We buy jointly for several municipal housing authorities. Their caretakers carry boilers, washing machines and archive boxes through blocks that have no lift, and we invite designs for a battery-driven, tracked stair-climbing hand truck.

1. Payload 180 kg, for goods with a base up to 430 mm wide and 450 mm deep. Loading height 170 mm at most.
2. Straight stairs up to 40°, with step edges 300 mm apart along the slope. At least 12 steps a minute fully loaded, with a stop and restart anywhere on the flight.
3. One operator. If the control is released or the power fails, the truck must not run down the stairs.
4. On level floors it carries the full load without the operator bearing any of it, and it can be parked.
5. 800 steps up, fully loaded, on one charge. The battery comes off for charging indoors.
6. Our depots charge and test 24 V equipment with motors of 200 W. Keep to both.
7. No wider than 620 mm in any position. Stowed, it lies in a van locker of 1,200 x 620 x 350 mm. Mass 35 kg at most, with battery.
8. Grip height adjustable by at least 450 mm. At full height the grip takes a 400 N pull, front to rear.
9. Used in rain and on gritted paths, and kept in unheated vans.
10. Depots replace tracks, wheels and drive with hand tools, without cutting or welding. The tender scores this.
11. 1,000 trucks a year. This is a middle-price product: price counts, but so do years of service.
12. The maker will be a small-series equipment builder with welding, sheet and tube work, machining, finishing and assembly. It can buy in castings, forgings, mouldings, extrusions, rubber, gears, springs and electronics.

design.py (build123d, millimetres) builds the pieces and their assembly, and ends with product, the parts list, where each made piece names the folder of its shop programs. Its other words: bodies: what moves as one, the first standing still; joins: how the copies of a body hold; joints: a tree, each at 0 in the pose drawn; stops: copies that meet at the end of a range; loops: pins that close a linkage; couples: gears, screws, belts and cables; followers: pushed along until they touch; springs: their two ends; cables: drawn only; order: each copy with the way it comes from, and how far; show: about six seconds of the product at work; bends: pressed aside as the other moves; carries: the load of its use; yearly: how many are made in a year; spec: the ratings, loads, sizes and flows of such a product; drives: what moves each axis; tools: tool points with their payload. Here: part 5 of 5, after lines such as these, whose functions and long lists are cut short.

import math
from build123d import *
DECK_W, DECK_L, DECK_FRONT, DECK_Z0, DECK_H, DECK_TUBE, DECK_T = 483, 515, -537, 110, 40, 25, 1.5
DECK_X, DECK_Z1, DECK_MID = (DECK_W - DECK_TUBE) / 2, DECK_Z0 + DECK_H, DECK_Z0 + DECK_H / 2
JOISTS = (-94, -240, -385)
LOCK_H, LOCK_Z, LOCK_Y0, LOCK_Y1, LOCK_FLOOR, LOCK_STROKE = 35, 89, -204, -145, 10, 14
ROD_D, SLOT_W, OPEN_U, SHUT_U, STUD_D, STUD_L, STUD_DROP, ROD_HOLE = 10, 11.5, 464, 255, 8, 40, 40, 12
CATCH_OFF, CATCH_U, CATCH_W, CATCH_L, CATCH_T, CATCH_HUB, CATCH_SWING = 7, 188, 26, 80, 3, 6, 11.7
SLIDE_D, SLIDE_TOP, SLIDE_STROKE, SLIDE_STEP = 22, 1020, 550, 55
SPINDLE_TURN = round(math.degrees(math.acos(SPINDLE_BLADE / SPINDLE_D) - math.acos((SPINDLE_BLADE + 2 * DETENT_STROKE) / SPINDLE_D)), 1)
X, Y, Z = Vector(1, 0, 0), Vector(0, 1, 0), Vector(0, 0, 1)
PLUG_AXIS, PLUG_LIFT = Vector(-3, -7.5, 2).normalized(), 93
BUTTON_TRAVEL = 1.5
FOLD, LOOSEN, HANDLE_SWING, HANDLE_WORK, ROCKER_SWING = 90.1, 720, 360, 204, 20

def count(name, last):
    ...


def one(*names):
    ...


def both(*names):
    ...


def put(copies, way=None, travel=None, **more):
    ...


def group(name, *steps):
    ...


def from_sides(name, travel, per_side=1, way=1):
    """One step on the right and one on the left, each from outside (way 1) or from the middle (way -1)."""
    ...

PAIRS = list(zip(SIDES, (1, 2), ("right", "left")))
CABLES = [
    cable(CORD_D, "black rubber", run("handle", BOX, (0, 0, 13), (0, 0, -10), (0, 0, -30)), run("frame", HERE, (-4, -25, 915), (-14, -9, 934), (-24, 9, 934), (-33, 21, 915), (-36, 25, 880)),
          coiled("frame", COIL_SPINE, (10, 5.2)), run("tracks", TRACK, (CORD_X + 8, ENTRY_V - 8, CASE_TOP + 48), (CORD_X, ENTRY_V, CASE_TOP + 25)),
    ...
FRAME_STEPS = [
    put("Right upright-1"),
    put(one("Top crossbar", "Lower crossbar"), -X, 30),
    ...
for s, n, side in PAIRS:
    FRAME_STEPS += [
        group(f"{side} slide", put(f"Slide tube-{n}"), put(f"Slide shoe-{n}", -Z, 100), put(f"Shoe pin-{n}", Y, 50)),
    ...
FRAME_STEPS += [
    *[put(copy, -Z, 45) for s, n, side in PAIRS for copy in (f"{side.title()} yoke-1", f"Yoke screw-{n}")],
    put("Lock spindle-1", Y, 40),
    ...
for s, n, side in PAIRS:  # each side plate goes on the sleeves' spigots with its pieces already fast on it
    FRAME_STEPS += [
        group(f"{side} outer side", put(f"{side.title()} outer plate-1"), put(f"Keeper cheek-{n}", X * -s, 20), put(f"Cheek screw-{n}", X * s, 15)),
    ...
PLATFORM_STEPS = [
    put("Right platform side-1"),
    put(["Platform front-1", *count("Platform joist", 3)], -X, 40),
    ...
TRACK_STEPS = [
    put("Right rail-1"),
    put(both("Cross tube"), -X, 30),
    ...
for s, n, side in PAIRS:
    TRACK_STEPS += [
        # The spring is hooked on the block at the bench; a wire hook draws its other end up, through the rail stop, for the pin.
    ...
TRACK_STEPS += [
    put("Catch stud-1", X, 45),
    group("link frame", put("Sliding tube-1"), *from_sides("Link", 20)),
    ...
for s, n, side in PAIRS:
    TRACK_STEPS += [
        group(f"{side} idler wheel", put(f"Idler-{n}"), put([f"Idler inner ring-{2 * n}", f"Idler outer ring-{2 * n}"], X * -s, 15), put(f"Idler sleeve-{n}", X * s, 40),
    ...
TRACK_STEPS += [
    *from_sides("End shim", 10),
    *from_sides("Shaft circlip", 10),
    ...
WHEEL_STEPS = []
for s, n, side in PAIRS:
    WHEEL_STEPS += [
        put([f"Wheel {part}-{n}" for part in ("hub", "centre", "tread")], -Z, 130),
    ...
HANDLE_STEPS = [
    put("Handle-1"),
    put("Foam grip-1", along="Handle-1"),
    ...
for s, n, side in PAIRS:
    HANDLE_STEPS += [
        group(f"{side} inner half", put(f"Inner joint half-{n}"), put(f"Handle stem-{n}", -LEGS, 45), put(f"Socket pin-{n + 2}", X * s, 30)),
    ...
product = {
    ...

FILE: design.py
    # With the full load, friction 0.2 under the faced belts and 5% of other losses, a stair of 35 degrees takes 57 N m and one of 40 degrees 62.
    # The motor's rated 0.76 N m, by 25 x 4 x 35 / 23 at 63% efficiency, give 72.8; the controller holds the running peak to 86.
    # From rest the gearing passes only 36%, and the motor's 1.2 N m of peak give 66. The speed is for the empty truck; with the full load it is 125.
    "drives": [{"joint": "track drive", "by": ["Motor stator-1", "Motor rotor-1"], "rated": 72.8, "peak": 86, "speed": 300, "brake": True}],
    "tools": [{"on": "Deck-1", "at": [0, JOISTS[1], DECK_Z1 + DECK_T], "payload_kg": 180}],
    "carries": [{"on": ["Deck-1"], "newtons": 1770}],
    "cables": CABLES,
    "order": [
        *FRAME_STEPS,
        group("track frame", *TRACK_STEPS),
        put("@track frame", Y, 260),
        put(both("Link washer"), -Y, 40),
        *[group(f"{side} link pin", put(f"Link pin-{n}"), put(f"Link nut washer-{n}", X * -s, 15), put(f"Link nut-{n}", X * -s, 15)) for s, n, side in PAIRS],
        *[put(f"@{side} link pin", path=[[-s * 55, 0, 0], [0, 30, 0], [0, 0, 600]]) for s, n, side in PAIRS],
        *from_sides("Link screw", 20),
        put("Battery rail-1", path=[[0, 60, 0], [0, 0, 600]]),
        put(count("Battery rail screw", 3), -Y, 20),
        put(count("Battery rail nut", 3), Y, 15),
        *WHEEL_STEPS,
        group("platform frame", *PLATFORM_STEPS),
        put("@platform frame", -Y, 130),
        *from_sides("Hinge sleeve", 40),
        *[step for s, n, side in PAIRS for step in (put(f"Frame bolt-{3 * n}", X * s, 55), put(f"Frame nut-{3 * n}", X * -s, 12))],
        group("grip", *HANDLE_STEPS),
        put("@grip", Z, 60),
        put(both("Stem pin"), Y, 30),
        put("Battery-1", path=[[0, 0, 145], [0, 70, 0], [0, 0, 500]]),
        put(one("Plug shell", "Plug insert"), -Y, 40),
    ],
    "show": [
        {"move": {"height knob": SPINDLE_TURN}, "seconds": 0.2},
        {"move": {"handle slide": SLIDE_STROKE, "right knob": LOOSEN, "left knob": LOOSEN}, "seconds": 1},
        {"move": {"height knob": 0}, "seconds": 0.2},
        {"move": {"handle": HANDLE_WORK}, "seconds": 1},
        {"move": {"right knob": 0, "left knob": 0, "power switch": ROCKER_SWING, "up button": BUTTON_TRAVEL}, "seconds": 0.3},
        {"move": {"track drive": -720}, "seconds": 2.4, "steady": True},
        {"move": {"up button": 0, "catch": CATCH_SWING, "platform lock": LOCK_STROKE, "plug": PLUG_LIFT}, "seconds": 0.3},
        {"move": {"slider": SHUT_U - OPEN_U}, "seconds": 0.8},
        {"move": {"platform": FOLD}, "seconds": 1},
    ],
}
